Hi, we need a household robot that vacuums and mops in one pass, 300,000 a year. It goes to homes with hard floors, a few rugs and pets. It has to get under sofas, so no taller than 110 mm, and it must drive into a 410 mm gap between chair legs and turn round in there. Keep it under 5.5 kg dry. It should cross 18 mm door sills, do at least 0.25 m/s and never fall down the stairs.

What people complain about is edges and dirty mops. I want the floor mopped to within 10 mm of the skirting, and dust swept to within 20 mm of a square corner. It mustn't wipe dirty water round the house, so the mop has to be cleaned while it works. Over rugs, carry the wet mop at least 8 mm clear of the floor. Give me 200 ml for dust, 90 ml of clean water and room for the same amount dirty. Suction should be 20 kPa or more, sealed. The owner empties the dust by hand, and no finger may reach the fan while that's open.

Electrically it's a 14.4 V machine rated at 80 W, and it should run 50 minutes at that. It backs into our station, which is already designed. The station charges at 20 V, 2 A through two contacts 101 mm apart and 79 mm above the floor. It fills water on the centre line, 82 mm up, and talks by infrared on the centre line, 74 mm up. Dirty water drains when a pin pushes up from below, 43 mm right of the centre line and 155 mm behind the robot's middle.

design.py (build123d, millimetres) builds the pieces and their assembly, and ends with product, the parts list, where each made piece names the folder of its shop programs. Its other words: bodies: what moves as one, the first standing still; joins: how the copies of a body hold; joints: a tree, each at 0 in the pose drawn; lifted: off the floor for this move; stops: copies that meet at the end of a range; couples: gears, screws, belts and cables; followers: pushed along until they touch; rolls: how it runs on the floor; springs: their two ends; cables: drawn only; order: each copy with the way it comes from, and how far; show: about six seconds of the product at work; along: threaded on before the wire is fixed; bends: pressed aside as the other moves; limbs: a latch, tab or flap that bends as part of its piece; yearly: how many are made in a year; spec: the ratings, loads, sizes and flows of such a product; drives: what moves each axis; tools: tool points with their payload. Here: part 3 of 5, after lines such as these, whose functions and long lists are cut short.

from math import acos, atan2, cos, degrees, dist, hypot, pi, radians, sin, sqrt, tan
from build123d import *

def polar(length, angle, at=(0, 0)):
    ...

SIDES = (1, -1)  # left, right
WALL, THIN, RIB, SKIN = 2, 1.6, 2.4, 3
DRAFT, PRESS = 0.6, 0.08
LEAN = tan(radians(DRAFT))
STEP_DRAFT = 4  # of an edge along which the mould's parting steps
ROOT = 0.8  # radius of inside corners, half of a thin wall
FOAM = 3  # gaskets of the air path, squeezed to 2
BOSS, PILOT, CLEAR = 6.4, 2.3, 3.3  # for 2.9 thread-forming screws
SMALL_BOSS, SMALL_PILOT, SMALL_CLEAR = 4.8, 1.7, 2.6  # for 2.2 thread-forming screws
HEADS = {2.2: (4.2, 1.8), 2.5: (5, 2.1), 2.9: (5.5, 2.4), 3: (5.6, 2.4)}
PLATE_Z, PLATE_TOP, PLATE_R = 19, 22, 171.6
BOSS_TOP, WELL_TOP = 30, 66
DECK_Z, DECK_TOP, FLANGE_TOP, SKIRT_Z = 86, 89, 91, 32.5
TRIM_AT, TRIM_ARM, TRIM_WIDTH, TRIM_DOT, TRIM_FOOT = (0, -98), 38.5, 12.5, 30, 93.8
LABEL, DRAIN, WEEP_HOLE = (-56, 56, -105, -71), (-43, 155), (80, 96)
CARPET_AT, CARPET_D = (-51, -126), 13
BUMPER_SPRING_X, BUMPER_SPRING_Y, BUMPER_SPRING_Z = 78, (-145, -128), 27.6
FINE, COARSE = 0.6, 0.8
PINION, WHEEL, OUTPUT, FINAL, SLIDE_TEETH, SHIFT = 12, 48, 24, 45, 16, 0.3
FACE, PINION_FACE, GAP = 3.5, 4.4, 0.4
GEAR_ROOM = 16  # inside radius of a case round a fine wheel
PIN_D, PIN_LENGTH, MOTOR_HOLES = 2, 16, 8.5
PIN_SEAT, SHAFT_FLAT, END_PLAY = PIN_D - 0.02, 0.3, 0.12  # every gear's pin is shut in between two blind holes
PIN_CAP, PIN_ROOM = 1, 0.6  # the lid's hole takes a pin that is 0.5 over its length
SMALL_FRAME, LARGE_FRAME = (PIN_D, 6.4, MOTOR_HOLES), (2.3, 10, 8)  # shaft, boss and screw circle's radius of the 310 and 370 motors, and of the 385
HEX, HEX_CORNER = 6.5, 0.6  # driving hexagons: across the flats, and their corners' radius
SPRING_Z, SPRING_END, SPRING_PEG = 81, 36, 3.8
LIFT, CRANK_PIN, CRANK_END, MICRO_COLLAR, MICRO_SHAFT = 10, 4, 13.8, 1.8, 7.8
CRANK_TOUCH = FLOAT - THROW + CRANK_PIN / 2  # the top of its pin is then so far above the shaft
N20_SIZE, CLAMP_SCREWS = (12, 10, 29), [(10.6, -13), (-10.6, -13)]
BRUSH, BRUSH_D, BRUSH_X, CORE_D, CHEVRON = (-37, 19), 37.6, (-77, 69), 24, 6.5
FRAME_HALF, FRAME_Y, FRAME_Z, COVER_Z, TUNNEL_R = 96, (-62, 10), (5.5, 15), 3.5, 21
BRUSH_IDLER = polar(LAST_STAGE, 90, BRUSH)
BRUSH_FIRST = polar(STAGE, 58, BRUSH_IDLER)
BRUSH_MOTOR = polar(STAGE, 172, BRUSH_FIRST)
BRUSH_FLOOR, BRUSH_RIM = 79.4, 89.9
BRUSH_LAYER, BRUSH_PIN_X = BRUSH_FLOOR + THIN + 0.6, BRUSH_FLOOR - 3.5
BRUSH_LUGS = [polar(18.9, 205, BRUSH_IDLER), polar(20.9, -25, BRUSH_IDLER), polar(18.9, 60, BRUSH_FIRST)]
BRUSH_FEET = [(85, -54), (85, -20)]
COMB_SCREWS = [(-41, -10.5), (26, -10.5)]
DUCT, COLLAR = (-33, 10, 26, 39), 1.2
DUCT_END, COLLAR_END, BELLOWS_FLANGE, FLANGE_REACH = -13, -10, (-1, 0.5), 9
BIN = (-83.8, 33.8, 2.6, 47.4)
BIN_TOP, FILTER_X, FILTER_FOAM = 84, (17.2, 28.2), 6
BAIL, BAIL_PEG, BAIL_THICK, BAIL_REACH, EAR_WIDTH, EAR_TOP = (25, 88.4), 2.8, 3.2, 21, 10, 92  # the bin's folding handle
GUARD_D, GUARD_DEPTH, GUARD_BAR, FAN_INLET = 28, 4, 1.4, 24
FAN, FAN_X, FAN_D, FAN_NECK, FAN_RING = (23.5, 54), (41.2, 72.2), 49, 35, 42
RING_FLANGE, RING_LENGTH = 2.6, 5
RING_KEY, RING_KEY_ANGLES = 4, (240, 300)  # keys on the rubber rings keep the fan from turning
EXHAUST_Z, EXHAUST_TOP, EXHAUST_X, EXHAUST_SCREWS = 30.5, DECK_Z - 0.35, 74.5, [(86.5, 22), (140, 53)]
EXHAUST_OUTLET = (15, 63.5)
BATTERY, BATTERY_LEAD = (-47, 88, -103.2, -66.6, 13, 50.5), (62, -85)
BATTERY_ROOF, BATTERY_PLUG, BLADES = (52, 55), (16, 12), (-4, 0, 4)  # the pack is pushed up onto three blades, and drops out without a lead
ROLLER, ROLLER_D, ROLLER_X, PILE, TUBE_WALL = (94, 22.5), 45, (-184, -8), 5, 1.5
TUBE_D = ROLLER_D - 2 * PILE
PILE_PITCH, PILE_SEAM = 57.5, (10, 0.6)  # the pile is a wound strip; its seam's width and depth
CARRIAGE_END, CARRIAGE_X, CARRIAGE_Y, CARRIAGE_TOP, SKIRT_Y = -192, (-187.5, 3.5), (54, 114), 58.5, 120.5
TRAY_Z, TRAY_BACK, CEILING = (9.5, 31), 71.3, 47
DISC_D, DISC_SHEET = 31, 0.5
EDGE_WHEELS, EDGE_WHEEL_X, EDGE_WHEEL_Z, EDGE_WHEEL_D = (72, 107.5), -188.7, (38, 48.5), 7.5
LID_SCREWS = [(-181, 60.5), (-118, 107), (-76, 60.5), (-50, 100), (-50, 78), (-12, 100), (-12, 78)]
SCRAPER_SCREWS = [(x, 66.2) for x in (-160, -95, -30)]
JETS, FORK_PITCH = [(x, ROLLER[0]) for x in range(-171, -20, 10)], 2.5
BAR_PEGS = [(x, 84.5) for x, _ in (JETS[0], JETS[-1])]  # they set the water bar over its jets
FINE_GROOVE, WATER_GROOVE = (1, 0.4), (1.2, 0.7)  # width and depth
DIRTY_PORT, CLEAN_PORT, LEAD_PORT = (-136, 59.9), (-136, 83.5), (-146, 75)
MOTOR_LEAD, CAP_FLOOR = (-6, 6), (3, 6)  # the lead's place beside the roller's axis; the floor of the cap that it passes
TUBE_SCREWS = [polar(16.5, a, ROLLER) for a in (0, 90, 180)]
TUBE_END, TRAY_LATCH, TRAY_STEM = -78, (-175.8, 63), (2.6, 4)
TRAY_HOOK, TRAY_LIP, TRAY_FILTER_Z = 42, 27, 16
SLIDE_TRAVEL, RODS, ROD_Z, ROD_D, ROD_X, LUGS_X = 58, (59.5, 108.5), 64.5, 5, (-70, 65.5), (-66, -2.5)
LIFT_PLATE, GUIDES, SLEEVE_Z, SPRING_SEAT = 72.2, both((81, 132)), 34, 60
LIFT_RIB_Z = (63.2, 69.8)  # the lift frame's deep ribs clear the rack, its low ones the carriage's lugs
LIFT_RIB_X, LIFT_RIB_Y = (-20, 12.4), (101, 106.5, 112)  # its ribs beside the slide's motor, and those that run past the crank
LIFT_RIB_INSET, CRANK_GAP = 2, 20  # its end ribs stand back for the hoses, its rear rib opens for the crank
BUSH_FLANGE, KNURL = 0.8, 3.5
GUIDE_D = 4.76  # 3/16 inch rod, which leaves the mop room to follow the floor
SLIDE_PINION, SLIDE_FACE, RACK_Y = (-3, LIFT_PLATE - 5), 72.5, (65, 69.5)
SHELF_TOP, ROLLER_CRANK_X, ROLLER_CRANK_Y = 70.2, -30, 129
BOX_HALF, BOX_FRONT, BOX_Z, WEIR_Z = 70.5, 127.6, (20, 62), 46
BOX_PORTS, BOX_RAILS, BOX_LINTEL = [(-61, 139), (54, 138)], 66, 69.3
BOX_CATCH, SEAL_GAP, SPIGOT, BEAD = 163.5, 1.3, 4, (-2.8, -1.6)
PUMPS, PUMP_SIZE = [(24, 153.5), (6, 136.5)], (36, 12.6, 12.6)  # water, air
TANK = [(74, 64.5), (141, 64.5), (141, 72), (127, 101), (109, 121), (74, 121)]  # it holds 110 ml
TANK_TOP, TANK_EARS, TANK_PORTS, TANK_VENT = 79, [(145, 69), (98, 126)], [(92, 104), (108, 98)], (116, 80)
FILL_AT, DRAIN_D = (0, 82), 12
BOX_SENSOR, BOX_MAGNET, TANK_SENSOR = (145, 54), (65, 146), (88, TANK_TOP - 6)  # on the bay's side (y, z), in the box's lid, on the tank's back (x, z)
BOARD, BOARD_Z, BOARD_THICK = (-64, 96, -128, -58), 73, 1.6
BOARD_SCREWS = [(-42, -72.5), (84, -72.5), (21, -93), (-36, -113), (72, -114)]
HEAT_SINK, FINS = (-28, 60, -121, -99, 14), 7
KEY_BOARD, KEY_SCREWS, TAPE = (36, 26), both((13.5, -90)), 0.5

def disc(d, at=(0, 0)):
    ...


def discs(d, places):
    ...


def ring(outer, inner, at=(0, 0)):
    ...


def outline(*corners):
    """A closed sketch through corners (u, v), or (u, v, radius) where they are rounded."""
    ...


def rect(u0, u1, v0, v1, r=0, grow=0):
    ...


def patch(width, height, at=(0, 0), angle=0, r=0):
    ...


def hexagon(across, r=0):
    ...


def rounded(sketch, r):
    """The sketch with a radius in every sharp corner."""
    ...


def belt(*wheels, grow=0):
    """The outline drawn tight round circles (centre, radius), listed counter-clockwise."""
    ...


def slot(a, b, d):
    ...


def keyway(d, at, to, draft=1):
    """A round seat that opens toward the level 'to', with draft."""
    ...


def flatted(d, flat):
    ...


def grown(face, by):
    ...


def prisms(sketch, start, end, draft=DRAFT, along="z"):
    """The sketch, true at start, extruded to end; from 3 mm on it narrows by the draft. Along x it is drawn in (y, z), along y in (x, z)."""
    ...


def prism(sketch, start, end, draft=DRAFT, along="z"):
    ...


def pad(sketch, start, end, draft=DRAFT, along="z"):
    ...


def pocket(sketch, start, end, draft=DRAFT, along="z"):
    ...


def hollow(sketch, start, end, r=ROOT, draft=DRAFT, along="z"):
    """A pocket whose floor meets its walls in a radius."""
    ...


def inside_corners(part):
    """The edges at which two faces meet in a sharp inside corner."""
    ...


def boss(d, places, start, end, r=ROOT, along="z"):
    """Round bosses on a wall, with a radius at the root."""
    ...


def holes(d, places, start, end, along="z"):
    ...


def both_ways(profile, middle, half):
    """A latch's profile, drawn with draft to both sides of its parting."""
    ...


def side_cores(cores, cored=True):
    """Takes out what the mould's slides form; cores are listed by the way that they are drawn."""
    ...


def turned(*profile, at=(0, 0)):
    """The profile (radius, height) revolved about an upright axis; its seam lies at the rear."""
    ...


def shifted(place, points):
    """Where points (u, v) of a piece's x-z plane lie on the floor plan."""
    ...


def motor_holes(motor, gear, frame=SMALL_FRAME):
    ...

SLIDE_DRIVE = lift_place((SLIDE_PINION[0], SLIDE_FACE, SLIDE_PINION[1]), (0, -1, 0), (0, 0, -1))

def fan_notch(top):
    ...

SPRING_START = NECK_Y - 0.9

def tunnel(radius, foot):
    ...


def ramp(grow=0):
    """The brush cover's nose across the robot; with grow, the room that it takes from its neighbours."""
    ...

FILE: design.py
def make_comb():
    back, root, tip = -7.6, -14, BRUSH[0] + 18.2
    with BuildPart() as part:
        teeth = [corner for x in range(-66, 60, 6) for corner in ((x - 1.6, root), (x - 0.5, tip), (x + 0.5, tip), (x + 1.6, root))]
        pad(outline((-70, back, 1), (-70, root), *teeth, (58, root), (58, back, 1)) - discs(SMALL_CLEAR, COMB_SCREWS), FRAME_Z[1] - WALL, FRAME_Z[1] - WALL - THIN)
    return part.part


def brush_plan(grow=0):
    return belt((BRUSH, 8.9), (BRUSH_FIRST, GEAR_ROOM), (BRUSH_MOTOR, 12.4), (BRUSH_IDLER, GEAR_ROOM), grow=grow)


BRUSH_PINS = [BRUSH_FIRST, BRUSH_IDLER]


def brush_case_cores():
    return {"-Z": prisms(discs(SMALL_PILOT, BRUSH_FEET), FRAME_Z[1] - 1, FRAME_Z[1] + 5, 0)}


def make_brush_case(cored=True):
    floor, top = BRUSH_FLOOR + THIN, FRAME_Z[1]
    feet = [rect(y - 3.2 * way, BRUSH[0] + way * -8, top, top + 4.4) for (_, y), way in zip(BRUSH_FEET, (1, -1))]
    with BuildPart() as part:
        pad(brush_plan(THIN), BRUSH_RIM, BRUSH_FLOOR, along="x")
        add(prisms(discs(SMALL_BOSS, BRUSH_LUGS), BRUSH_RIM, BRUSH_RIM - 6, along="x") + prisms(feet, BRUSH_RIM, BRUSH_FLOOR + 1.5, along="x")
            + prisms(discs(4.6, BRUSH_PINS), BRUSH_FLOOR, BRUSH_PIN_X - PIN_CAP, along="x") + prisms(disc(19, BRUSH), BRUSH_FLOOR, BRUSH_FLOOR - 1.2, along="x"))
        hollow(brush_plan(), BRUSH_RIM, floor, along="x")
        add([prism(disc(5, at), floor, BRUSH_LAYER + k * (FACE + GAP) - END_PLAY, along="x") for k, at in enumerate(BRUSH_PINS)])
        boss(19, [BRUSH], floor, BRUSH_FLOOR + 5.8, along="x")
        add(prisms(discs(2.7, motor_holes(BRUSH_MOTOR, BRUSH_FIRST, LARGE_FRAME)) + [disc(LARGE_FRAME[1] + 0.1, BRUSH_MOTOR), disc(13.5, BRUSH)], 70, BRUSH_FLOOR + 6, 0, "x")
            + prisms(discs(PIN_SEAT, BRUSH_PINS), BRUSH_PIN_X, BRUSH_RIM, 0, "x") + prisms(disc(16 - PRESS, BRUSH), BRUSH_FLOOR, BRUSH_FLOOR + 5.8, 0, "x")
            + prisms(disc(16.3, BRUSH), BRUSH_FLOOR + 5.8, BRUSH_FLOOR + 5, 20, "x")
            + prisms(discs(SMALL_PILOT, BRUSH_LUGS), BRUSH_RIM, BRUSH_RIM - 6, 0, "x"), mode=Mode.SUBTRACT)
        side_cores(brush_case_cores(), cored)
    return part.part


def make_brush_lid():
    pin_end = BRUSH_PIN_X + PIN_LENGTH + PIN_ROOM
    with BuildPart() as part:
        pad(brush_plan(THIN) + discs(SMALL_BOSS, BRUSH_LUGS), BRUSH_RIM, BRUSH_RIM + THIN, along="x")
        pad(discs(5, BRUSH_PINS), BRUSH_RIM, BRUSH_LAYER + FACE + PINION_FACE + END_PLAY, along="x")
        pad(discs(4.6, BRUSH_PINS), BRUSH_RIM + THIN, pin_end + PIN_CAP, along="x")
        holes(PIN_D + 0.1, BRUSH_PINS, BRUSH_FLOOR, pin_end, "x")
        pocket(discs(SMALL_CLEAR, BRUSH_LUGS) + [disc(7.3, BRUSH)], BRUSH_RIM - 1, BRUSH_RIM + THIN, along="x")
    return part.part


BRUSH_HALF, CORE_BORE, CORE_MOUTH = (BRUSH_X[1] - BRUSH_X[0]) / 2, 19.4, 1


def chevron(width):
    """A V along the brush, seen from outside."""
    end, half = BRUSH_HALF - 2, width / 2
    return prism(outline((-CHEVRON - half, -end), (-CHEVRON + half, -end), (CHEVRON + half, 0), (-CHEVRON + half, end), (-CHEVRON - half, end), (CHEVRON - half, 0)),
        0, 20, 0, "x")


def sleeve(outer, inner):
    return prism(ring(outer, inner), -BRUSH_HALF, BRUSH_HALF, 0)


def core_bore(end):
    """Half of the core's bore; the chamfer of its mouth clears the plug's root."""
    r = CORE_BORE / 2
    return turned((0, 0), (r - BRUSH_HALF * LEAN, 0), (r, end * (BRUSH_HALF - CORE_MOUTH)), (r + CORE_MOUTH, end * BRUSH_HALF), (0, end * BRUSH_HALF))


def make_brush_core():
    with BuildPart() as part:
        pad(disc(CORE_D), -BRUSH_HALF, BRUSH_HALF, 0)
        groove = chevron(2) & sleeve(CORE_D + 2, CORE_D - 2)
        add([groove.rotate(Axis.Z, a) for a in range(0, 360, 90)], mode=Mode.SUBTRACT)
        add([core_bore(end) for end in SIDES], mode=Mode.SUBTRACT)
    return part.part


def make_brush_vane():
    with BuildPart() as part:
        add(chevron(1.9) & sleeve(BRUSH_D, CORE_D - 2))
    return part.part


def make_bristle_strip():
    with BuildPart() as part:
        add(chevron(1.9) & sleeve(CORE_D + 2.4, CORE_D - 2))
        for z in range(-68, 69, 4):
            turn = degrees(atan2(v := CHEVRON * (1 - 2 * abs(z) / (BRUSH_HALF - 2)), sqrt(12.4**2 - v * v)))
            add(Solid.make_cone(0.8, 1.7, BRUSH_D / 2 - 12.8, Plane((*polar(12.6, turn), z), z_dir=(*polar(1, turn), 0))))
    return part.part


def brush_plug():
    """What the brush's two end plugs share; z = 0 is the core's end."""
    pad(disc(CORE_D + 3), 0, 1.5)
    boss(CORE_BORE - 0.08, [(0, 0)], 0, -7)


def make_drive_plug():
    with BuildPart() as part:
        brush_plug()
        hollow(ring(16.4, 11), -7, -0.4)
        hollow(hexagon(HEX + 0.2, ROOT), 1.5, -5.4, HEX_CORNER)
    return part.part


def make_end_plug():
    with BuildPart() as part:
        brush_plug()
        boss(6.6, [(0, 0)], 1.5, 3)
        pad(disc(5 + PRESS), 3, 8, 0)
        hollow(disc(16.4), -7, -0.4)
        hollow(disc(2.2), -0.4, 6)
    return part.part


BRUSH_BEARING = BRUSH_X[0] - 8


def small_seat(at, mouth):
    """The press seat of a 685 bearing, with a tapered lead-in."""
    holes(11 - PRESS, [at], mouth, mouth - 5, "x")
    pocket(disc(11.3, at), mouth, mouth - 2.4, 4, "x")


def make_bearing_cap():
    back, face = -88, BRUSH_BEARING + 5
    with BuildPart() as part:
        plan = lambda inset: tunnel(TUNNEL_R - 0.25 - inset, FRAME_Z[0] + 0.1 + inset) - ramp(0.4 + inset * sqrt(2))
        pad(plan(0), face, back, along="x")
        hollow(rounded(plan(THIN), THIN) - disc(15, BRUSH), face, back + WALL, 1, 2, "x")
        small_seat(BRUSH, face)
        hollow(disc(8.5, BRUSH), BRUSH_BEARING, back + WALL, ROOT, 3, "x")
    return part.part


BELLOWS_RISE, BELLOWS_MOUTH = 3.5, 4


def duct_section(out, rise=0):
    return rect(DUCT[0], DUCT[1], DUCT[2] + rise, DUCT[3] + rise, 2 + out, out)


def make_bellows():
    """Its cuff is stretched over the collar of the brush housing, and its flange is cemented to the chassis."""
    cuff = COLLAR - 0.25
    folds = [(DUCT_END + 0.1, cuff, 0, 1.8), (COLLAR_END + 0.2, cuff, 0, 1.8), (-7, 3.1, 1.8, 1.1), (-4, 2.1, 2.4, 1.1),
        *[(y, BELLOWS_MOUTH, BELLOWS_RISE, 1.1) for y in BELLOWS_FLANGE]]
    skin = lambda side: Solid.make_loft([(Plane.XZ.offset(-y) * duct_section(out + side * wall, rise)).outer_wire() for y, out, rise, wall in folds], ruled=True)
    with BuildPart() as part:
        add(skin(1))
        pad(rect(DUCT[0] - FLANGE_REACH, DUCT[1] + FLANGE_REACH, PLATE_TOP, 50.5, 3), *BELLOWS_FLANGE, 0, "y")
        add(skin(0), mode=Mode.SUBTRACT)
    return part.part


def foam_frame(outer, inner, thickness=FOAM):
    with BuildPart() as part:
        pad(outer - inner, 0, thickness, 0)
    return part.part


def make_inlet_gasket():
    return foam_frame(duct_section(BELLOWS_MOUTH + 3, BELLOWS_RISE), duct_section(BELLOWS_MOUTH, BELLOWS_RISE))


# ---------------------------------------------------------------- dust bin, fan and exhaust

BIN_INLET = (DUCT[0], DUCT[1], 28, 45)

def bin_plan(inset=0, z=PLATE_TOP):
    return rect(*BIN, max(4.5 - inset, 1), grow=(z - PLATE_TOP) * tan(radians(DRAFT)) - inset)


BIN_ENDS = [(x + way * (BIN_TOP - PLATE_TOP) * LEAN, way) for x, way in zip(BIN[:2], (-1, 1))]  # each end of the rim, and the way out


def bin_ears(grow=0):
    return [rect(x, x - way * WALL, BAIL[0] - EAR_WIDTH / 2, BAIL[0] + EAR_WIDTH / 2, grow=grow) for x, way in BIN_ENDS]


def dust_bin_cores():
    eye = disc(BAIL_PEG + 0.2, BAIL)
    return {"-Y": prisms(rect(*BIN_INLET, 3), BIN[2] - 1, BIN[2] + WALL + 0.4, along="y"),
        "+X": prisms([disc(FAN_NECK - 6, FAN), eye], BIN[1] + 1, BIN[1] - WALL - 0.3, along="x"), "-X": prisms(eye, BIN[0] - 1, BIN[0] + WALL + 0.3, along="x")}


def make_dust_bin(cored=True):  # it is emptied by hand
    floor = PLATE_TOP + WALL
    with BuildPart() as part:
        pad(bin_plan(0, BIN_TOP), BIN_TOP, PLATE_TOP)
        chamfer(part.edges().group_by(Axis.Z)[0], 1.2)  # leads in past the gaskets
        hollow(bin_plan(WALL, BIN_TOP), BIN_TOP, floor)
        pad([patch(SKIN, 4.4, (FILTER_X[0] - THIN - SKIN / 2, y)) for y in (BIN[2] + 2.6, BIN[3] - 2.6)], floor, BIN_TOP - 6)  # they hold the filter against its gasket
        pad(bin_ears(), BIN_TOP, EAR_TOP)
        side_cores(dust_bin_cores(), cored)
    return part.part


def make_bin_handle():
    """A bail that lies flat under the top cover. Raised, it pulls on the bin's own walls, and leaves room to take the lid off."""
    (y, z), half, (start, end) = BAIL, BAIL_THICK / 2, [x - way * (WALL + 0.3) for x, way in BIN_ENDS]
    plan = outline((start, y - half), (start + SKIN, y - half), (start + SKIN, y + BAIL_REACH - 5, 3), (end - SKIN, y + BAIL_REACH - 5, 3), (end - SKIN, y - half), (end, y - half),
        (end, y + BAIL_REACH, 5), (start, y + BAIL_REACH, 5))
    with BuildPart() as part:
        both_ways(plan, z, half)
        add([prism(disc(BAIL_PEG, BAIL), x - way * (WALL + 1), x - way * 0.4, 0, "x") for x, way in BIN_ENDS])
    return part.part


def make_bin_lid():
    with BuildPart() as part:
        pad(bin_plan(0, BIN_TOP) - bin_ears(0.3), BIN_TOP, BIN_TOP + WALL)
        pad(slot((-50, 25), (0, 25), 1.8), BIN_TOP + WALL, BIN_TOP + 6.5)  # grip
        fillet(inside_corners(part.part).group_by(Axis.Z)[-1], ROOT)
        pad(bin_plan(WALL + SEAL_GAP, BIN_TOP), BIN_TOP, BIN_TOP - SPIGOT)
        hollow(bin_plan(WALL + SEAL_GAP + THIN, BIN_TOP), BIN_TOP - SPIGOT, BIN_TOP)
    return part.part


def lid_seal(plan, wall):
    """A band that is stretched on a lid's spigot; the wall squeezes its bead by a fifth, and so holds the lid. z = 0 is the lid's underside."""
    spigot = plan(wall + SEAL_GAP + 0.1)
    with BuildPart() as part:
        pad(plan(wall + 0.6) - spigot, 0.4 - SPIGOT, 0, 0)
        pad(plan(wall - 0.3) - spigot, *BEAD, 0)
    return part.part


def make_bin_seal():
    return lid_seal(lambda inset: bin_plan(inset, BIN_TOP), WALL)


FILTER = (BIN[2] + WALL + 0.2, BIN[3] - WALL - 0.2, PLATE_TOP + WALL, BIN_TOP - SPIGOT - 0.1)


def make_mesh():
    """A slight wedge, which takes up the draft of the bin's guides and keeps the filter upright on its gasket."""
    face, (low, high) = FILTER_X[0], FILTER[2:]
    wedge = outline((face, low), (face, high), (face - THIN - (high - low) * LEAN, high), (face - THIN, low))
    with BuildPart() as part:
        slits = [patch(7.6, 2.4, (FILTER[0] + 6.5 + 9.4 * column, FILTER[2] + 6 + 4.4 * row)) for column in range(4) for row in range(11)]
        add(prism(rect(*FILTER, 1) - slits, face, face - RIB, along="x") & prism(wedge, *BIN[2:], 0, "y"))
    return part.part


def make_filter():
    with BuildPart() as part:
        pad(rect(*FILTER, 1), *FILTER_X, 0, "x")
        pocket([patch(FILTER[1] - FILTER[0] - 8.4, 1.8, ((FILTER[0] + FILTER[1]) / 2, FILTER[2] + 5.4 + 3 * k)) for k in range(16)], *FILTER_X, 0, "x")
    return part.part


def make_filter_gasket():
    return foam_frame(rect(*FILTER, 2, -1), rect(*FILTER, 1, -4.1), FILTER_FOAM)


def make_outlet_gasket():
    return foam_frame(disc(FAN_RING - 0.6), disc(FAN_NECK + 0.4))


def make_inlet_flap():
    with BuildPart() as part:
        pad(patch(BIN_INLET[1] - BIN_INLET[0] + 3.6, 25, r=2), 0, 0.5)
    return part.part


def make_fan_ring():
    bore, seat, rim = FAN_NECK / 2 - 0.4, FAN_RING / 2 + 0.2, FAN_RING / 2 + 2.4
    with BuildPart() as part:
        add(turned((bore, 0), (rim, 0), (rim, RING_FLANGE), (seat, RING_FLANGE), (seat, RING_LENGTH), (bore, RING_LENGTH)))
        pad(discs(RING_KEY, [polar(FAN_RING / 2, a) for a in RING_KEY_ANGLES]), RING_FLANGE, RING_LENGTH)
    return part.part


def make_fan_guard():
    """It is cemented into the fan's mouth; its gaps of 5 keep fingers from the impeller while the bin is out."""
    pitch = (FAN_INLET + GUARD_BAR) / 4
    with BuildPart() as part:
        pad(disc(GUARD_D - 0.1), 0, GUARD_DEPTH)
        pocket(disc(FAN_INLET) - [patch(GUARD_BAR, GUARD_D, (k * pitch, 0)) for k in (-1, 0, 1)], GUARD_DEPTH, 0)
    return part.part


def make_exhaust_duct():
    def plan(inset, reach):
        front, back, corner, bend = EXHAUST_OUTLET[0] + inset, EXHAUST_OUTLET[1] - inset, inset * 0.8, 1.5 + inset
        corners = [(EXHAUST_X + inset, 0.4 + inset * 0.8), (96.6 - inset, 0.4 + inset * 0.8, corner), (96.6 - inset, 42.2 + inset, bend), (151 + inset, 42.2 + inset, bend),
            (151 + inset, front, corner), (190, front), (190, back), (EXHAUST_X + inset, back, corner)]
        return outline(*corners) & disc(2 * reach)

    with BuildPart() as part:
        pad(plan(0, 171.1), EXHAUST_TOP, EXHAUST_Z)
        hollow(plan(SKIN, 180), EXHAUST_TOP, EXHAUST_Z + WALL, 1)
        pocket(fan_notch(DECK_Z), EXHAUST_X - 1, EXHAUST_X + 4, 0, "x")
        holes(CLEAR, EXHAUST_SCREWS, EXHAUST_Z, EXHAUST_Z + WALL)
    return part.part


def make_silencer():
    with BuildPart() as part:
        pad(patch(50, 14, r=2), 0, 10, 0)
    return part.part


# ---------------------------------------------------------------- roller carriage

LID_Z, SKIRT_FOOT = CARRIAGE_TOP - WALL, 10
CATCH_Z, CATCH_MIDDLE, CATCH_BARB, CATCH_ROOT = (34, 46), 40, -184, (-160, -150)
TONGUE_Y, LATCH_ROOT = (56.9, 58.4), CEILING + 4.5
SCRAPER_Z, SCRAPER_SHEET = 31.2, 0.5


def end_wall(z, depth=0):
    """The carriage's inner end, which leans with the draft."""
    return CARRIAGE_X[1] - depth - (z - SKIRT_FOOT) * LEAN


def carriage_cores():
    """Holes for the motor tube's screws and the tray's hook."""
    return {"+X": prisms(discs(SMALL_CLEAR, TUBE_SCREWS) + [rect(57.5, 66.5, TRAY_HOOK, TRAY_HOOK + 4)], CARRIAGE_X[1], CARRIAGE_X[1] - 2.9, 0, "x")}


def make_carriage(cored=True):
    (start, end), (front, back), floor = CARRIAGE_X, CARRIAGE_Y, CEILING + WALL
    section = outline((front, TRAY_Z[1]), (TRAY_BACK + 0.3, TRAY_Z[1]), (TRAY_BACK + 0.6, SKIRT_FOOT), (SKIRT_Y, SKIRT_FOOT), (SKIRT_Y - 0.3, 36, 10), (back, floor),
        (back - 0.1, LID_Z), (front + 0.3, LID_Z))
    room = outline((front + 1.7, 0), (SKIRT_Y - 1.9, 0), (SKIRT_Y - 2.3, 35.4, 8), (back - 1.2, CEILING, WALL), (front + 2.2, CEILING, 1))
    room = prism(room, start - 1, end, 0, "x") & prism(rect(-200, end - WALL + 0.1, 40, 130), 0, LID_Z)
    plan = outline((start, 40), (end, 40), (end, 130), (start + 13, 130), (start, back - 0.6))
    with BuildPart() as part:
        add(prism(section, start - 1, end + 1, 0, "x") & prism(plan, SKIRT_FOOT, LID_Z))
        add(room.fillet(ROOT, room.faces().sort_by(Axis.X)[-1].edges().sort_by(Axis.Z)[1:]), mode=Mode.SUBTRACT)
        hollow(rect(-200, end - 2.4, front + 2.1, back - 1.9, 1), LID_Z, floor)
        boss(SMALL_BOSS + 0.4, LID_SCREWS, floor, LID_Z - THIN, 0.6)
        boss(SMALL_BOSS, SCRAPER_SCREWS, CEILING, SCRAPER_Z + SCRAPER_SHEET)
        boss(7, [DIRTY_PORT], floor, CARRIAGE_TOP)
        boss(7, [DIRTY_PORT], CEILING, 13)
        add(prisms(discs(1.96, BAR_PEGS), floor, floor + WALL) + prisms([rect(start + 3.4, -178, y - 0.8, y + 0.8) for y in (77, 102)], floor, LID_Z - 0.2)
            + prisms(rect(*CATCH_ROOT, TONGUE_Y[1], TONGUE_Y[1] + THIN), CEILING, CATCH_Z[0])
            + prisms(rect(LID_SCREWS[0][0] + 0.5, TRAY_LATCH[0] + THIN, 59.6, 66.6), floor, LATCH_ROOT + WALL))
        web = rect(DIRTY_PORT[0] - 3.6, DIRTY_PORT[0] + 3.6, front + 1, DIRTY_PORT[1])
        add(prisms(web, CEILING, TRAY_Z[1] + 0.5) + prisms(web, floor, LID_Z - 0.2))  # ties the suction pipe to the wall
        add(prisms(rect(-195, -179.5, 50, front + 2.6), TRAY_Z[1], CATCH_Z[1] + 0.3) + prisms(rect(-176, -169.3, 50, front + 1), TRAY_Z[1], CATCH_Z[1]),
            mode=Mode.SUBTRACT)  # window of the catch, finger recess
        openings = [rect(-195, EDGE_WHEEL_X + 4.4, y - 4.3, y + 4.3) for y in EDGE_WHEELS] + discs(1.2, JETS) + [disc(5, (-2.5, 82))]
        add(prisms(openings, CEILING, floor + ROOT) + prisms(patch(TRAY_STEM[0] + 0.16, TRAY_STEM[1] + 0.16, (TRAY_LATCH[0] - TRAY_STEM[0] / 2, TRAY_LATCH[1])), CEILING, LATCH_ROOT + 0.6)
            + prisms(discs(SMALL_PILOT, LID_SCREWS), CEILING + 1, LID_Z, 0)
            + prisms(discs(SMALL_PILOT, SCRAPER_SCREWS), SCRAPER_Z, SCRAPER_Z + 8, 0)
            + prisms(disc(4.6, DIRTY_PORT), 13, CEILING) + prisms(disc(4, DIRTY_PORT), CEILING, CARRIAGE_TOP, 0), mode=Mode.SUBTRACT)
        side_cores(carriage_cores(), cored)
    return part.part


def rod_cores(d, left, right):
    """Holes in line with the slide's rods, through a lug that begins at each of these places."""
    seats = discs(d, [(y, ROD_Z) for y in RODS])
    return {"+X": prisms(seats, left + 7, left - 1, 0, "x"), "-X": prisms(seats, right - 1, right + 7, 0, "x")}


def carriage_lid_cores():
    return rod_cores(ROD_D + 2 - PRESS, *LUGS_X[::-1])


def make_carriage_lid(cored=True):
    (start, end), (front, back) = CARRIAGE_X, CARRIAGE_Y
    pitch, datum = pi * COARSE, SLIDE_PINION[1] - COARSE * SLIDE_TEETH / 2
    flank = lambda z: pitch / 4 - 0.04 - (z - datum) * tan(radians(20))
    root, tip = datum - 1.2 * COARSE, datum + 0.85 * COARSE
    middles = [SLIDE_PINION[0] + (k + 0.5) * pitch for k in range(-26, 2)]
    rack = outline((middles[-1] + 1.6, CARRIAGE_TOP), *[(x + way * flank(z), z) for x in middles[::-1] for way, z in ((1, root), (1, tip), (-1, tip), (-1, root))],
        (middles[0] - 1.6, CARRIAGE_TOP))
    with BuildPart() as part:
        pad(rect(start + 0.5, end - 0.5, front + 0.3, back - 0.1, 0.8), LID_Z, CARRIAGE_TOP)
        pad(discs(8, LID_SCREWS), LID_Z, LID_Z - THIN)
        pad(rack, *RACK_Y, 0, "y")
        add([prism(keyway(ROD_D + 4.6, (y, ROD_Z), 50), -70, 5, 0, "x") & lug for y in RODS
            for lug in prisms([rect(x + BUSH_FLANGE, x + 6 - BUSH_FLANGE, y - 5.2, y + 5.2) for x in LUGS_X], CARRIAGE_TOP, 70)])
        side_cores(carriage_lid_cores(), cored)
        pocket(discs(5, LID_SCREWS), CARRIAGE_TOP, LID_Z)
        pocket(discs(SMALL_CLEAR, LID_SCREWS), LID_Z, LID_Z - THIN)
        pocket([disc(7.4, DIRTY_PORT), disc(8, CLEAN_PORT), disc(5, LEAD_PORT)], LID_Z, CARRIAGE_TOP)
        pocket(discs(11, [(-162, 107), (-162, 61.5)]), CARRIAGE_TOP, CARRIAGE_TOP - 0.3)
    return part.part


def make_water_bar():
    """Its groove forks four times, so that the way to every jet is equally long. The pump doses in pulses of 120 ml a minute:
    the fine last forks then take 320 Pa if one jet of a pair runs alone, more than the 240 Pa that a dry jet needs to start."""
    floor, ends, forks = CEILING + WALL, JETS, []
    while len(ends) > 1:
        pairs = list(zip(ends[::2], ends[1::2]))
        ends = [((a[0] + b[0]) / 2, a[1] - FORK_PITCH if len(pairs) > 1 else CLEAN_PORT[1]) for a, b in pairs]
        forks.append((pairs, [((x, a[1]), (x, y)) for (x, y), (a, _) in zip(ends, pairs)]))
    grooves = lambda runs, width: [rect(a[0], b[0], a[1], b[1], grow=width / 2) for a, b in runs]
    feeds = [run for pairs, _ in forks[1:] for run in pairs] + [run for _, stems in forks for run in stems] + [(ends[0], CLEAN_PORT)]
    with BuildPart() as part:
        pad(rect(JETS[0][0] - SKIN, JETS[-1][0] + SKIN, CLEAN_PORT[1] - WALL, JETS[0][1] + RIB, 2), floor, floor + RIB)
        pad(disc(7.6, CLEAN_PORT), floor, CARRIAGE_TOP)
        pocket(grooves(forks[0][0], FINE_GROOVE[0]), floor, floor + FINE_GROOVE[1])
        pocket(grooves(feeds, WATER_GROOVE[0]), floor, floor + WATER_GROOVE[1])
        holes(4, [CLEAN_PORT], CARRIAGE_TOP - 4.2, CARRIAGE_TOP)
        holes(2, [CLEAN_PORT] + BAR_PEGS, floor, CARRIAGE_TOP)
    return part.part


def make_scraper():
    edge = ROLLER[0] - sqrt((ROLLER_D / 2) ** 2 - (SCRAPER_Z - ROLLER[1]) ** 2) + 1.5
    with BuildPart() as part:
        blade = outline((ROLLER_X[0] + 1, 69.5, 0.5), (-170, 69.5, 0.5), (-170, 63.5, 0.5), (ROLLER_X[1] - 1, 63.5, 0.5), (ROLLER_X[1] - 1, edge, 0.5),
            (ROLLER_X[0] + 1, edge, 0.5))
        pad(blade - discs(SMALL_CLEAR, SCRAPER_SCREWS), SCRAPER_Z, SCRAPER_Z + SCRAPER_SHEET)
    return part.part


def make_drip_tray():
    (low, high), front, end = TRAY_Z, CARRIAGE_Y[0], 0.9
    x, y = TRAY_LATCH
    tongue = (DIRTY_PORT[0] + 3.4, DIRTY_PORT[0] + 12)
    hook = outline((end - 1.2, high - 0.1), (end, high - 0.1), (end + 0.05, TRAY_HOOK + 0.05), (end + 1.5, TRAY_HOOK + 0.05), (end + 1.5, TRAY_HOOK + 0.5),
        (end - 0.2, TRAY_HOOK + 3), (end - 1.05, TRAY_HOOK + 3))
    with BuildPart() as part:
        pad(rect(CARRIAGE_END, end, front, TRAY_BACK, 1.5), high - 0.1, low)
        hollow(rounded(rect(CARRIAGE_END + THIN, end - 1.3, front + THIN, TRAY_BACK - THIN) - rect(-200, x + THIN, 50, y + 3.7), 1), high, low + THIN, 0.7)
        pad(rect(x + 1, x + 9.4, front + 1, y + 3.5), low + 1, low + 3.7)
        pocket(rect(x - 12.3, x + 0.4, y - 6, y + 2.5, 0.8), high, low)  # the latch's pad passes down this shaft
        pocket(rect(CARRIAGE_END + THIN, x - 3, front + THIN, y + 2.5, 0.8), high, low + THIN)
        pocket(rect(x - 2, x + 7.8, y - 5.6, y + 2.1, 1), low, low + WALL + 0.05)
        pocket(rect(ROLLER_X[0], end - 6, TRAY_BACK - 3, TRAY_BACK + 2), high, TRAY_LIP, STEP_DRAFT)
        pocket([patch(6, THIN, (end, slit)) for slit in (57.2, 66.8)], high, TRAY_LIP, STEP_DRAFT)  # they let the hook spring
        pad(rect(ROLLER_X[0] + 1, ROLLER_X[1], TRAY_BACK - 1, TRAY_BACK + 0.8), TRAY_LIP, TRAY_LIP - 1.2)  # this lip touches the pile under the scraper
        pad([rect(rib - 0.5, rib + 0.5, 61, TRAY_BACK - 0.6) for rib in range(-158, -10, 20)], low, low - 0.8)
        pad(rect(*tongue, front + 1, front + 4), low + 1, high - 0.1)  # beside the suction pipe, it keeps the hook in
        pad(rect(tongue[0] + 0.25, tongue[1] - 0.25, front + 2.3, front + 3.75), high - 0.1, high + 4)
        add(prism(hook, 57, 67, 0, "y") & prism(rect(-5, 5, 58, 66), high - 1, TRAY_HOOK + 4, STEP_DRAFT))
    return part.part


def make_tray_filter():
    """A slotted false floor. Hair and grit stay on it, ahead of the suction pipe and its elbows, and the owner rinses it with the tray."""
    front, back, shaft = CARRIAGE_Y[0] + 2, TRAY_BACK - 2, TRAY_LATCH[0] + 2
    plan = outline((shaft, front, 1), (-0.8, front, 1), (-0.8, back, 1), (CARRIAGE_END + 2, back, 1), (CARRIAGE_END + 2, back - 2.2, 1), (shaft, back - 2.2))
    pipe = disc(7, DIRTY_PORT) + rect(DIRTY_PORT[0] - 3.2, DIRTY_PORT[0] + 12.4, CARRIAGE_Y[0], CARRIAGE_Y[0] + 4.4)
    slots = [rect(x - 0.5, x + 0.5, front + 2, back - 2) for x in range(-169, -3, 4) if not -142 < x < -121]
    with BuildPart() as part:
        pad(plan - pipe - slots, TRAY_FILTER_Z, TRAY_FILTER_Z + 1.4)
        pad(discs(2, [(x, y) for x in range(-163, 0, 52) for y in (front + 2, back - 2)]), TRAY_FILTER_Z, TRAY_Z[0] + THIN)
    return part.part


def make_tray_latch():
    """It hangs from the carriage; the edge of its thumb pad carries the tray."""
    (x, y), (thick, wide), low = TRAY_LATCH, TRAY_STEM, TRAY_Z[0]
    thumb = outline((x - 10.2, low, 0.6), (x, low), (x + 1.5, low + 1.6), (x + 1.5, low + WALL), (x - 10.2, low + WALL))
    stem = rect(x - thick, x, low + 1, LATCH_ROOT)
    with BuildPart() as part:
        pad(thumb + stem, y, y + wide / 2, along="y")
        pad(thumb + stem, y, y - wide / 2, along="y")
        pad(thumb, y, y - 5.4, along="y")
    return part.part


def end_plan(inset=0):
    front, back = CARRIAGE_Y
    top, step, foot = CARRIAGE_TOP - inset, TRAY_Z[1] + 0.2 + inset, ROLLER[1] - 20.3 + inset
    return outline((front + inset, step, 1), (TRAY_BACK + 0.5 + inset, step, 1 + inset), (TRAY_BACK + 2.2 + inset, foot, 20 - inset), (back - inset, foot, 20.3 - inset),
        (back - inset, top, 3 - inset), (front + inset, top, 3 - inset))


def end_cover_cores():
    """The window in the tongue, for the catch's barb."""
    return {"-Y": prisms(rect(CATCH_BARB - 3.2, CATCH_BARB + 0.15, CATCH_MIDDLE - 3, CATCH_MIDDLE + 3), TONGUE_Y[0] - 0.5, TONGUE_Y[1] + 0.2, along="y")}


def make_end_cover(cored=True):
    face, inside, rim = CARRIAGE_END, CARRIAGE_END + WALL, CARRIAGE_X[0]
    low, high = EDGE_WHEEL_Z
    with BuildPart() as part:
        pad(end_plan(), rim, face, along="x")
        fillet(part.edges().group_by(Axis.X)[0], 0.8)
        hollow(end_plan(1.8), rim, inside, 0.6, along="x")
        boss(15.4, [ROLLER], inside, ROLLER_X[0] - 0.5, along="x")
        ribs = [rect(y - 3.9, y + 3.9, z, z + WALL) for y in EDGE_WHEELS for z in (low - WALL - 0.25, high + 0.25)]
        spigot = (78, 101, CEILING + 2.15, LID_Z - 0.15)
        pad(rect(*spigot, 1), inside, -179, along="x")
        hollow(rect(*spigot, 1, grow=-THIN), -179, inside, along="x")
        add(prisms(ribs, inside, EDGE_WHEEL_X + 3.2, along="x")
            + prisms(rect(*TONGUE_Y, CATCH_Z[0] + 0.5, CATCH_Z[1] - 0.5), inside, CATCH_BARB + 2.4, along="x"))
        pocket([rect(y - EDGE_WHEEL_D / 2 - 0.2, y + EDGE_WHEEL_D / 2 + 0.2, low - 0.25, high + 0.25) for y in EDGE_WHEELS], face, inside, along="x")
        pocket([belt(((EDGE_WHEEL_X, y), 1.02), ((-184, y), 1.1)) for y in EDGE_WHEELS], low - 3, high + 3, 0)
        pocket(disc(DISC_D + 0.3, ROLLER), face, face + DISC_SHEET, along="x")
        small_seat(ROLLER, ROLLER_X[0] - 0.5)
        hollow(disc(8.5, ROLLER), ROLLER_X[0] - 5.5, inside, 0.4, 3, "x")
        side_cores(end_cover_cores(), cored)
    return part.part


def make_end_disc():
    with BuildPart() as part:
        pad(disc(DISC_D), 0, DISC_SHEET)
    return part.part


def make_release_catch():
    """A spring arm, cemented in the carriage. It forks round the end cover's tongue: the pad outside, the barb inside."""
    face, (root, end), inner = CARRIAGE_Y[0] - 0.3, CATCH_ROOT, TONGUE_Y[1]
    tip, crotch, back = -187.1, CATCH_BARB + 2.6, -179.9
    profile = outline((tip, face + 1.5), (tip, face, 0.6), (back, face, 0.6), (back, inner - 1.9), (root, inner - 1.9), (root, inner - 2.15), (end, inner - 2.15), (end, inner),
        (back + 2, inner), (back, inner + 1.6), (tip, inner + 1.6), (tip, inner + 0.2), (crotch, inner + 0.2), (crotch, face + 1.5))
    barb = outline((CATCH_BARB - 2.8, inner + 0.6), (CATCH_BARB - 0.4, inner - 0.8), (CATCH_BARB, inner - 0.8), (CATCH_BARB, inner + 0.6))
    with BuildPart() as part:
        both_ways(profile, CATCH_MIDDLE, CATCH_Z[1] - CATCH_MIDDLE)
        both_ways(barb, CATCH_MIDDLE, 2.7)
    return part.part


def make_edge_wheel():
    with BuildPart() as part:
        height = EDGE_WHEEL_Z[1] - EDGE_WHEEL_Z[0]
        add(turned((1.1, height / 2), (1.16, 0), (EDGE_WHEEL_D / 2 - 0.1, 0, 0.8), (EDGE_WHEEL_D / 2, height / 2), (EDGE_WHEEL_D / 2 - 0.1, height, 0.8), (1.16, height)))
    return part.part


def make_motor_tube():
    flange = (ROLLER_X[1] + 2, ROLLER_X[1] + 4)
    with BuildPart() as part:
        pad(disc(39, ROLLER), *flange, 2, "x")
        pad(disc(30.2, ROLLER), flange[0], TUBE_END, along="x")
        pad(disc(TUBE_D - 2 * TUBE_WALL - 0.4, ROLLER), flange[0], flange[0] - 8, along="x")
        pad(disc(10.6, ROLLER), TUBE_END, TUBE_END - 2.8, along="x")
        add([prism(disc(SMALL_BOSS, at), flange[1], end_wall(at[1] + 2.4, WALL), 1, "x") for at in TUBE_SCREWS])
        pocket(disc(26.8, ROLLER), flange[1], TUBE_END + WALL, along="x")
        pocket(discs(SMALL_PILOT + 0.1, TUBE_SCREWS), 2, flange[0] + 1, along="x")
        pocket(discs(3.2, [polar(MOTOR_HOLES, a, ROLLER) for a in (0, 180)]) + [disc(7.2, ROLLER)], TUBE_END + WALL, TUBE_END, 1, "x")
        holes(7.8, [ROLLER], TUBE_END, TUBE_END - 2.8, "x")
    return part.part


def make_motor_cap():
    """A bung that shuts the motor tube against the mop's water, and grips the motor's lead. z = 0 is the tube's mouth."""
    start, end = CAP_FLOOR
    with BuildPart() as part:
        add(turned((0, start), (11.3, start), (11.5, -1.2), (14, -1.2), (14, 0), (13.72, 0), (13.66, end - 1.5), (13, end), (0, end)))
        holes(1.6, [(MOTOR_LEAD[0], -MOTOR_LEAD[1])], start, end)
    return part.part


ROLLER_HEX, ROLLER_LENGTH = 11, ROLLER_X[1] - ROLLER_X[0]


def make_roller_driver():
    with BuildPart() as part:
        pad(hexagon(ROLLER_HEX, 1), 0, 9)
        chamfer(part.edges().group_by(Axis.Z)[-1], 0.8)
        pocket(flatted(4 - PRESS, 3.5 - PRESS), 0, 9, 0)
    return part.part


def make_roller_tube():
    with BuildPart() as part:
        pad(ring(TUBE_D, TUBE_D - 2 * TUBE_WALL), 0, ROLLER_LENGTH, 0)
    return part.part


def make_roller_pile():
    (width, depth), r = PILE_SEAM, ROLLER_D / 2
    section = Plane.XZ * outline((r - depth, 1 - width / 2), (r + depth, -1 - width / 2), (r + depth, 1 + width / 2), (r - depth, width / 2 - 1))
    turn = Solid.sweep(section, Wire([Edge.make_helix(PILE_PITCH, PILE_PITCH, r, lefthand=True)]), is_frenet=True)
    with BuildPart() as part:
        pad(ring(ROLLER_D, TUBE_D), 0, ROLLER_LENGTH, 0)
        for k in range(-1, 4):
            add(turn.moved(Pos(0, 0, k * PILE_PITCH) * Rot(0, 0, 104)), mode=Mode.SUBTRACT)
    return part.part


def roller_insert():
    """A cup that is cemented into the roller's tube."""
    bore = TUBE_D - 2 * TUBE_WALL
    pad(disc(bore - 0.2), 0, 8, 0.8)
    hollow(disc(bore - 3.6), 8, WALL, 1, 1)


def make_roller_socket():
    with BuildPart() as part:
        roller_insert()
        pad(hexagon(ROLLER_HEX + 4, 3), WALL, 11)
        fillet(part.faces().filter_by(Axis.Z).sort_by(Axis.Z)[1].inner_wires().edges(), 1)
        hollow(hexagon(ROLLER_HEX + 0.25, 1), 11, WALL)
    return part.part


def make_roller_plug():
    with BuildPart() as part:
        roller_insert()
        pad(disc(6.6), 0, -0.5, 3)
        pad(disc(5 + PRESS), -0.5, -5.4, 0)
        pocket(disc(2.2), WALL, -3.6)
    return part.part


GUIDE_BUSHES = (SLEEVE_Z, SPRING_SEAT - 6)


def lift_frame_cores():
    return rod_cores(ROD_D - PRESS, ROD_X[1] - 4, ROD_X[0])


def lift_frame_ribs(plan, front, back):
    """Ribs under the plate, with a radius at the root. They keep the slide's pinion in its rack, and the lifted roller level."""
    (deep, low), (start, end) = LIFT_RIB_Z, ROD_X
    right, left = start + LIFT_RIB_INSET, end - LIFT_RIB_INSET
    inside = rect(right, left, front, back, grow=-THIN)
    beyond = [rect(x, x + side * 5, front - WALL, back + WALL) for x, side in zip((left, right), SIDES)]
    gaps = [patch(CRANK_GAP, 5, (ROLLER_CRANK_X, back)), rect(left - WALL, end, RODS[1], back - THIN)]  # for the crank, and for the slide's lead
    webs = [rect(x, x + THIN, front, y) for x, y in zip(LIFT_RIB_X, (back, LIFT_RIB_Y[2]))]
    webs += [rect(right, LIFT_RIB_X[0] if y == LIFT_RIB_Y[0] else SLIDE_PINION[0] - N20_SIZE[0] / 2, y, y + THIN) for y in LIFT_RIB_Y]
    pad(plan, LIFT_PLATE, deep)
    hollow(inside + beyond + gaps - webs, deep, LIFT_PLATE)
    pocket(inside - rect(start, end, RACK_Y[0], LIFT_RIB_Y[0] + THIN), deep, low)  # the lugs' two lanes


def make_lift_frame(cored=True):
    top, (start, end) = LIFT_PLATE + WALL, ROD_X
    screws = shifted(SLIDE_DRIVE, CLAMP_SCREWS)
    front, back = CARRIAGE_Y[0] - THIN, ROLLER_CRANK_Y - 8.2
    plan = rect(start, end, front, back, 2)
    arms = [slot((side * 61, 117), at, 10) + disc(11.2, at) for at, side in zip(GUIDES, SIDES)]
    with BuildPart() as part:
        pad(plan + arms, LIFT_PLATE, top)
        lift_frame_ribs(plan, front, back)
        pad(arms[1], top, DECK_Z - LIFT)  # the right arm bears the spring and the roller's drag; the left one stays thin and gives, so that its guide can't cock
        pad([plan - rect(start, end, front, back, ROOT, grow=-THIN), rect(start + 1, end - 1, 95, 95 + THIN)], top, DECK_Z - LIFT, 2)
        pad(discs(SMALL_BOSS, screws), top, DECK_Z - LIFT + 1)
        pad(rect(ROLLER_CRANK_X - 10, ROLLER_CRANK_X + 10, ROLLER_CRANK_Y - 16, ROLLER_CRANK_Y - 9), top, top + 0.8)
        pocket(rect(ROLLER_CRANK_X - 8.5, ROLLER_CRANK_X + 8.5, ROLLER_CRANK_Y - 14.5, ROLLER_CRANK_Y), LIFT_PLATE, SHELF_TOP + 5 + CRANK_TOUCH)  # the crank's pin bears here
        add(prisms(discs(11, GUIDES), LIFT_PLATE, SLEEVE_Z) + prisms([rect(13, end - 8, y, y + THIN) for y in (72, 83, 91)], LIFT_PLATE, LIFT_PLATE - 2.5))
        add([prism(keyway(ROD_D + 4, (y, ROD_Z), 80), -80, 80, 0, "x") & holder for y in RODS
            for holder in prisms([rect(x, x + 4, y - 5, y + 5) for x in (start, end - 4)], LIFT_PLATE, 59)])
        side_cores(lift_frame_cores(), cored)
        add(prisms(discs(7.6, GUIDES), DECK_Z - LIFT, SPRING_SEAT) + prisms(discs(ROD_D + 1, GUIDES), SLEEVE_Z, SPRING_SEAT)
            + [seat for z in GUIDE_BUSHES for seat in prisms(discs(ROD_D + 2 - PRESS, GUIDES), z, z + 6, 0)] + prisms(discs(SMALL_PILOT, screws), LIFT_PLATE, DECK_Z - LIFT + 1, 0)
            + prisms(rect(SLIDE_PINION[0] - 7, SLIDE_PINION[0] + 7, RACK_Y[0] - 1, SLIDE_FACE - 1.2, 1), LIFT_PLATE, top), mode=Mode.SUBTRACT)
    return part.part


GUIDE_LENGTH = DECK_TOP - PLATE_TOP


def make_slide_rod():
    return make_pin(ROD_D, ROD_X[1] - ROD_X[0])


def make_guide_post():
    return make_pin(GUIDE_D, GUIDE_LENGTH)


# ---------------------------------------------------------------- tanks

BOX_LID, BOX_FOOT, BOX_LATCH_WIDTH = BOX_Z[1] + WALL, (132, 141), 9


def box_plan(inset=0, grip=True):
    corner = max(5 - inset, 0.5)
    plan = rect(-BOX_HALF + inset, BOX_HALF - inset, BOX_FRONT + inset, 190, corner) & disc(2 * (174.5 - inset))
    return rounded(plan - rect(-13, 13, 164, 190, 2 + inset, grow=inset), corner) if grip else plan


def make_dirty_box():
    low, high = BOX_Z
    with BuildPart() as part:
        pad(box_plan(0, False), high, low)
        pocket(rect(-13, 13, 164, 190, 2), high, 44)  # finger grip
        pocket(outline((-11, 169.4), (11, 169.4), (21, 179.4), (-21, 179.4)), high, 44, STEP_DRAFT)  # its flared mouth
        pocket(rect(-12.6, 12.6, 164.4, 171.4, 1.6), 44, low)
        pocket(box_plan(RIB), high, WEIR_Z)
        hollow(rounded(box_plan(RIB) - slot((-48, BOX_FRONT), (-48, 145), 1.2), 2), high, low + RIB, RIB / 2)  # it leaves the rib on which the strainer stands
        holes(DRAIN_D + 0.1, [DRAIN], low, low + RIB)
    return part.part


def make_box_gasket():
    return lid_seal(box_plan, RIB)


def make_box_lid():
    under = BOX_Z[1]
    with BuildPart() as part:
        pad(box_plan(0, False) - rect(-7, 7, 165, 180), under, BOX_LID)
        pad(box_plan(RIB + SEAL_GAP) - box_plan(RIB + SEAL_GAP + THIN), under, under - SPIGOT)
        pad((disc(348.8) - disc(345.6)) & rect(-BOX_HALF + 0.2, BOX_HALF - 0.2, 150, 180) - rect(-7.2, 7.2, 150, 180), BOX_LID, BOX_LINTEL - 0.6, 3)
        pocket(rect(-BOX_LATCH_WIDTH / 2, BOX_LATCH_WIDTH / 2, *BOX_FOOT, grow=0.1), BOX_LID, BOX_LID - 0.4)
        holes(7, BOX_PORTS, under, BOX_LID)
        holes(6.1, [BOX_MAGNET], BOX_LID - 0.5, BOX_LID)
    return part.part


def make_box_latch():
    """A spring arm, cemented on the lid; its thumb tab hangs in the finger grip."""
    (start, end), top, leg, tab = BOX_FOOT, SHELF_TOP - WALL - 0.3, BOX_CATCH + 5, BOX_LID - 6
    profile = outline((start, BOX_LID - 0.4), (end, BOX_LID - 0.4), (end, top - 1.8, 0.8), (leg - 1.8, top - 1.8), (leg - 1.8, tab, 0.8), (leg + 5, tab, 0.6), (leg + 5, tab + 1.8, 0.6),
        (leg, tab + 1.8), (leg, top, 0.8), (BOX_CATCH, top), (BOX_CATCH, top + 1.1), (BOX_CATCH - 0.6, top + 1.1), (BOX_CATCH - 4, top), (start, top, 1))
    with BuildPart() as part:
        both_ways(profile, 0, BOX_LATCH_WIDTH / 2)
    return part.part


def make_port_seal():
    height = SHELF_TOP - WALL - BOX_LID + 0.75
    with BuildPart() as part:
        add(turned((2.2, -WALL), (3.7, -WALL), (3.7, 0), (5, 0), (5, 1.4), (3.5, height), (2.2, height)))
    return part.part


def make_strainer():
    with BuildPart() as part:
        plan = box_plan(RIB + 0.4) & rect(-80, -46, 120, 180)
        pad(plan - discs(2, [(x, y) for x in (-64, -60, -56, -52) for y in range(134, 155, 4)]), WEIR_Z, WEIR_Z + THIN)
    return part.part


def tank_plan(inset=0):
    return grown(outline(*[(x, y, 5) for x, y in TANK]), -inset) if inset else outline(*[(x, y, 5) for x, y in TANK])


def make_clean_tank():
    low = BOSS_TOP + WALL
    with BuildPart() as part:
        pad(tank_plan(), low, TANK_TOP)
        hollow(tank_plan(RIB), low, TANK_TOP - RIB, RIB / 2)
        boss(8.6, TANK_PORTS[:1], TANK_TOP - RIB, low + 2)  # dip tube
        boss(7.4, TANK_PORTS[1:], TANK_TOP - RIB, TANK_TOP - 5)
        pocket(disc(5.2, TANK_PORTS[0]), low + 2, TANK_TOP - 6)
        holes(4, TANK_PORTS, TANK_TOP - 6, TANK_TOP)
        holes(2, [TANK_VENT], TANK_TOP - RIB, TANK_TOP)
    return part.part


def make_tank_floor():
    with BuildPart() as part:
        pad(tank_plan() + [slot(at, (100, 92), 8) for at in TANK_EARS] - discs(CLEAR, TANK_EARS), BOSS_TOP, BOSS_TOP + WALL)
        pad(tank_plan(RIB + 0.1) - tank_plan(RIB + 1.4), BOSS_TOP + WALL, BOSS_TOP + WALL + 1.5)
    return part.part


def make_pump_cradle():
    with BuildPart() as part:
        pad(patch(17.2, DECK_Z - SHELF_TOP + 0.4, r=2) - patch(PUMP_SIZE[1] - 0.4, PUMP_SIZE[2] - 0.4, r=3), -7, 7, 0)
    return part.part


def make_sensor_sleeve():
    with BuildPart() as part:
        add(turned((CARPET_D / 2 - 0.1, 0), (CARPET_D / 2 + 1.1, 0), (CARPET_D / 2 + 1.1, 5), (CARPET_D / 2 + 2.5, 5), (CARPET_D / 2 + 2.5, 6.2), (CARPET_D / 2 - 0.1, 6.2)))
    return part.part


# ---------------------------------------------------------------- boards and springs


def make_main_board():
    with BuildPart() as part:
        pad(rect(*BOARD, 3) - discs(3.2, BOARD_SCREWS), 0, BOARD_THICK)
    return part.part

def make_heat_sink():
    start, end, front, back, height = HEAT_SINK
    pitch = (back - front - THIN) / (FINS - 1)
    with BuildPart() as part:
        pad(rect(front, back, BOARD_Z - height, BOARD_Z - TAPE) - [rect(front + k * pitch + THIN, front + (k + 1) * pitch, 0, BOARD_Z - 4.5) for k in range(FINS - 1)],
            start, end, 0, "x")
    return part.part


def make_key_board():
    with BuildPart() as part:
        pad(patch(*KEY_BOARD, TRIM_AT, r=2) - discs(2.7, KEY_SCREWS), 0, BOARD_THICK)
    return part.part


SPRINGS = {  # wire, outside diameter, active coils, free length, fitted length
    "wheel": (0.6, 7, 45, 40, round(SPRING_END - SPRING_START, 1)),  # weaker than the right wheel's load while the roller presses, so the arm stays home
    "bumper": (0.5, 6.2, 8, 21, BUMPER_SPRING_Y[1] - BUMPER_SPRING_Y[0]),
    "lift": (0.6, 6.6, 16, 38, DECK_Z - SPRING_SEAT),  # on the right post only: the load then lies in the roller's middle third, slid in or out
}


def coil(wire, outer, coils, free, fitted):
    with BuildPart() as part:
        pad(ring(outer, outer - 2 * wire), 0, fitted, 0)
    return part.part


def make_wheel_spring():
    wire, outer, *_, fitted = SPRINGS["wheel"]
    eye = (outer - wire) / 2
    with BuildPart() as part:
        pad(ring(outer, outer - 2 * wire), 5, fitted - 5, 0)
        pad([ring(outer, outer - 2 * wire, (0, z)) & rect(-outer, outer, 0, fitted) for z in (eye, fitted - eye)], -wire / 2, wire / 2, along="y")
    return part.part


def make_bumper_spring():
    return coil(*SPRINGS["bumper"])


def make_lift_spring():
    return coil(*SPRINGS["lift"])


# ---------------------------------------------------------------- bought parts


def make_screw(d, length, pointed=True):
    head, height = HEADS[d]
    tip = [(0.1 * d, -length), (d / 2, 0.8 * d - length)] if pointed else [(d / 2 - 0.3, -length), (d / 2, 0.3 - length)]
    with BuildPart() as part:
        add(turned((0, -length), *tip, (d / 2, 0), (head / 2, 0), (head / 2, height, height * 0.55), (0, height)))
        pocket(patch(head * 0.5, d * 0.2) + patch(d * 0.2, head * 0.5), height, height * 0.4)
    return part.part


def make_pin(d, length):
    with BuildPart() as part:
        pad(disc(d), 0, length, 0)
        chamfer(part.edges().filter_by(GeomType.CIRCLE), d / 10)
    return part.part


def make_sleeve(outer, inner, length):
    """A washer, a bush, a seal or one ring of a ball bearing."""
    with BuildPart() as part:
        pad(ring(outer, inner), 0, length, 0)
    return part.part


def make_flanged_bush():
    with BuildPart() as part:
        pad(ring(ROD_D + 2, ROD_D + 0.14), 0, 6, 0)
        pad(ring(ROD_D + 4, ROD_D + 0.14), 0, BUSH_FLANGE)
    return part.part


def make_vent_membrane():
    with BuildPart() as part:
        pad(disc(9.5), 0, -0.3)
    return part.part


def make_magnet():
    with BuildPart() as part:
        pad(disc(6), 0, 3, 0)
    return part.part


def make_motor(d, length, encoder=False, frame=SMALL_FRAME):
    """A brushed motor's can; its face is z = 0, with two M2.5 holes along y."""
    shaft, boss, screws = frame
    with BuildPart() as part:
        pad(disc(d), 0, -length, 0)
        fillet(part.edges().filter_by(GeomType.CIRCLE), 0.6)
        pad(disc(boss), 0, 1.2)
        if encoder:
            pad(disc(d - 2), -length, -length - 1)
        holes(shaft + 0.1, [(0, 0)], -length - 1, 1.2)
        holes(2.5, [(0, screws), (0, -screws)], 0, -3.6)
    return part.part


def make_motor_shaft(length, out, encoder=False, frame=SMALL_FRAME):
    shaft = frame[0]
    with BuildPart() as part:
        pad(disc(shaft), out - 4, -length - 1.3 * encoder, 0)
        pad(flatted(shaft, shaft - SHAFT_FLAT), out - 4, out, 0)
        if encoder:
            pad(disc(14), -length - 1.3, -length - 3)
    return part.part


def make_micro_motor():
    width, height, length = N20_SIZE
    with BuildPart() as part:
        pad(patch(width, height), 0, -9, 0)
        pad(disc(width) & patch(width, height), -9, -24, 0)
        pad(patch(width, height), -24, -length, 0)
        pad(disc(4), 0, 0.7)
        holes(3.1, [(0, 0)], 0.7, -6)
    return part.part


def gearmotor_shaft(d, flat_from, length):
    with BuildPart() as part:
        pad(disc(d), -5.9, flat_from, 0)
        pad(flatted(d, d - 0.5), flat_from, length, 0)
    return part.part


def make_micro_shaft():
    return gearmotor_shaft(3, MICRO_COLLAR, MICRO_SHAFT)


def make_roller_motor():
    with BuildPart() as part:
        pad(disc(25), 0, -24, 0)
        pad(disc(24.4), -24, -58, 0)
        pad(disc(7), 0, WALL)
        holes(4.1, [(0, 0)], WALL, -6)
        holes(3, [(MOTOR_HOLES, 0), (-MOTOR_HOLES, 0)], 0, -4.5)
    return part.part


def make_roller_shaft():
    return gearmotor_shaft(4, 5.5, 14.5)


FAN_LENGTH = FAN_X[1] - FAN_X[0]


def make_fan():
    r, neck, inlet, end = FAN_D / 2, FAN_NECK / 2, FAN_INLET / 2, FAN_LENGTH
    with BuildPart() as part:
        add(turned((inlet, GUARD_DEPTH - 6), (GUARD_D / 2, GUARD_DEPTH - 6), (GUARD_D / 2, -6), (neck, -6), (neck, 0), (r, 0, 2), (r, end, 2), (neck, end), (neck, end + 7), (neck - 1, end + 7),
            (neck - 1, end - 2), (r - 1.5, end - 5), (r - 1.5, 2), (inlet, 2)))
        pad(disc(22), 15, end + 12, 0)
        pad([patch(13.5, 1.2, polar(16.8, a), a) for a in range(0, 360, 40)], 15, 24, 0)
        holes(3.1, [(0, 0)], 15, 26)
    return part.part


def make_impeller():
    with BuildPart() as part:
        add(turned((0, 4), (3, 4), (8, 11.5), (20, 12.8), (20, 14), (1.5, 14), (1.5, 25.9), (0, 25.9)))
        pad([patch(13, 0.8, polar(14, a), a + 35) for a in range(0, 360, 40)], 13, 5, 0)
    return part.part


def blades(grow=0):
    return [patch(0.8 + grow, 5 + grow, (BATTERY_LEAD[0] + x, BATTERY_LEAD[1])) for x in BLADES]


def make_battery():
    with BuildPart() as part:
        pad(rect(*BATTERY[2:], 9), *BATTERY[:2], 0, "x")
        pocket(blades(0.04), BATTERY[5], BATTERY[5] - 5, 0)
    return part.part


def make_battery_socket():
    (width, depth), (under, over) = BATTERY_PLUG, BATTERY_ROOF
    with BuildPart() as part:
        pad(patch(width + 4, depth + 4, BATTERY_LEAD, r=2), under, under - 1)
        pad(patch(width - 0.2, depth - 0.2, BATTERY_LEAD, r=2), under, over + 1, 0)
        pad(blades(), under - 1, BATTERY[5] - 4.5, 0)
    return part.part


def make_battery_pad():
    with BuildPart() as part:
        pad(patch(80, 16, r=2), 0, 2)
    return part.part


def make_thermal_pad():
    with BuildPart() as part:
        pad(rect(*HEAT_SINK[:4]), BOARD_Z - TAPE, BOARD_Z)
    return part.part
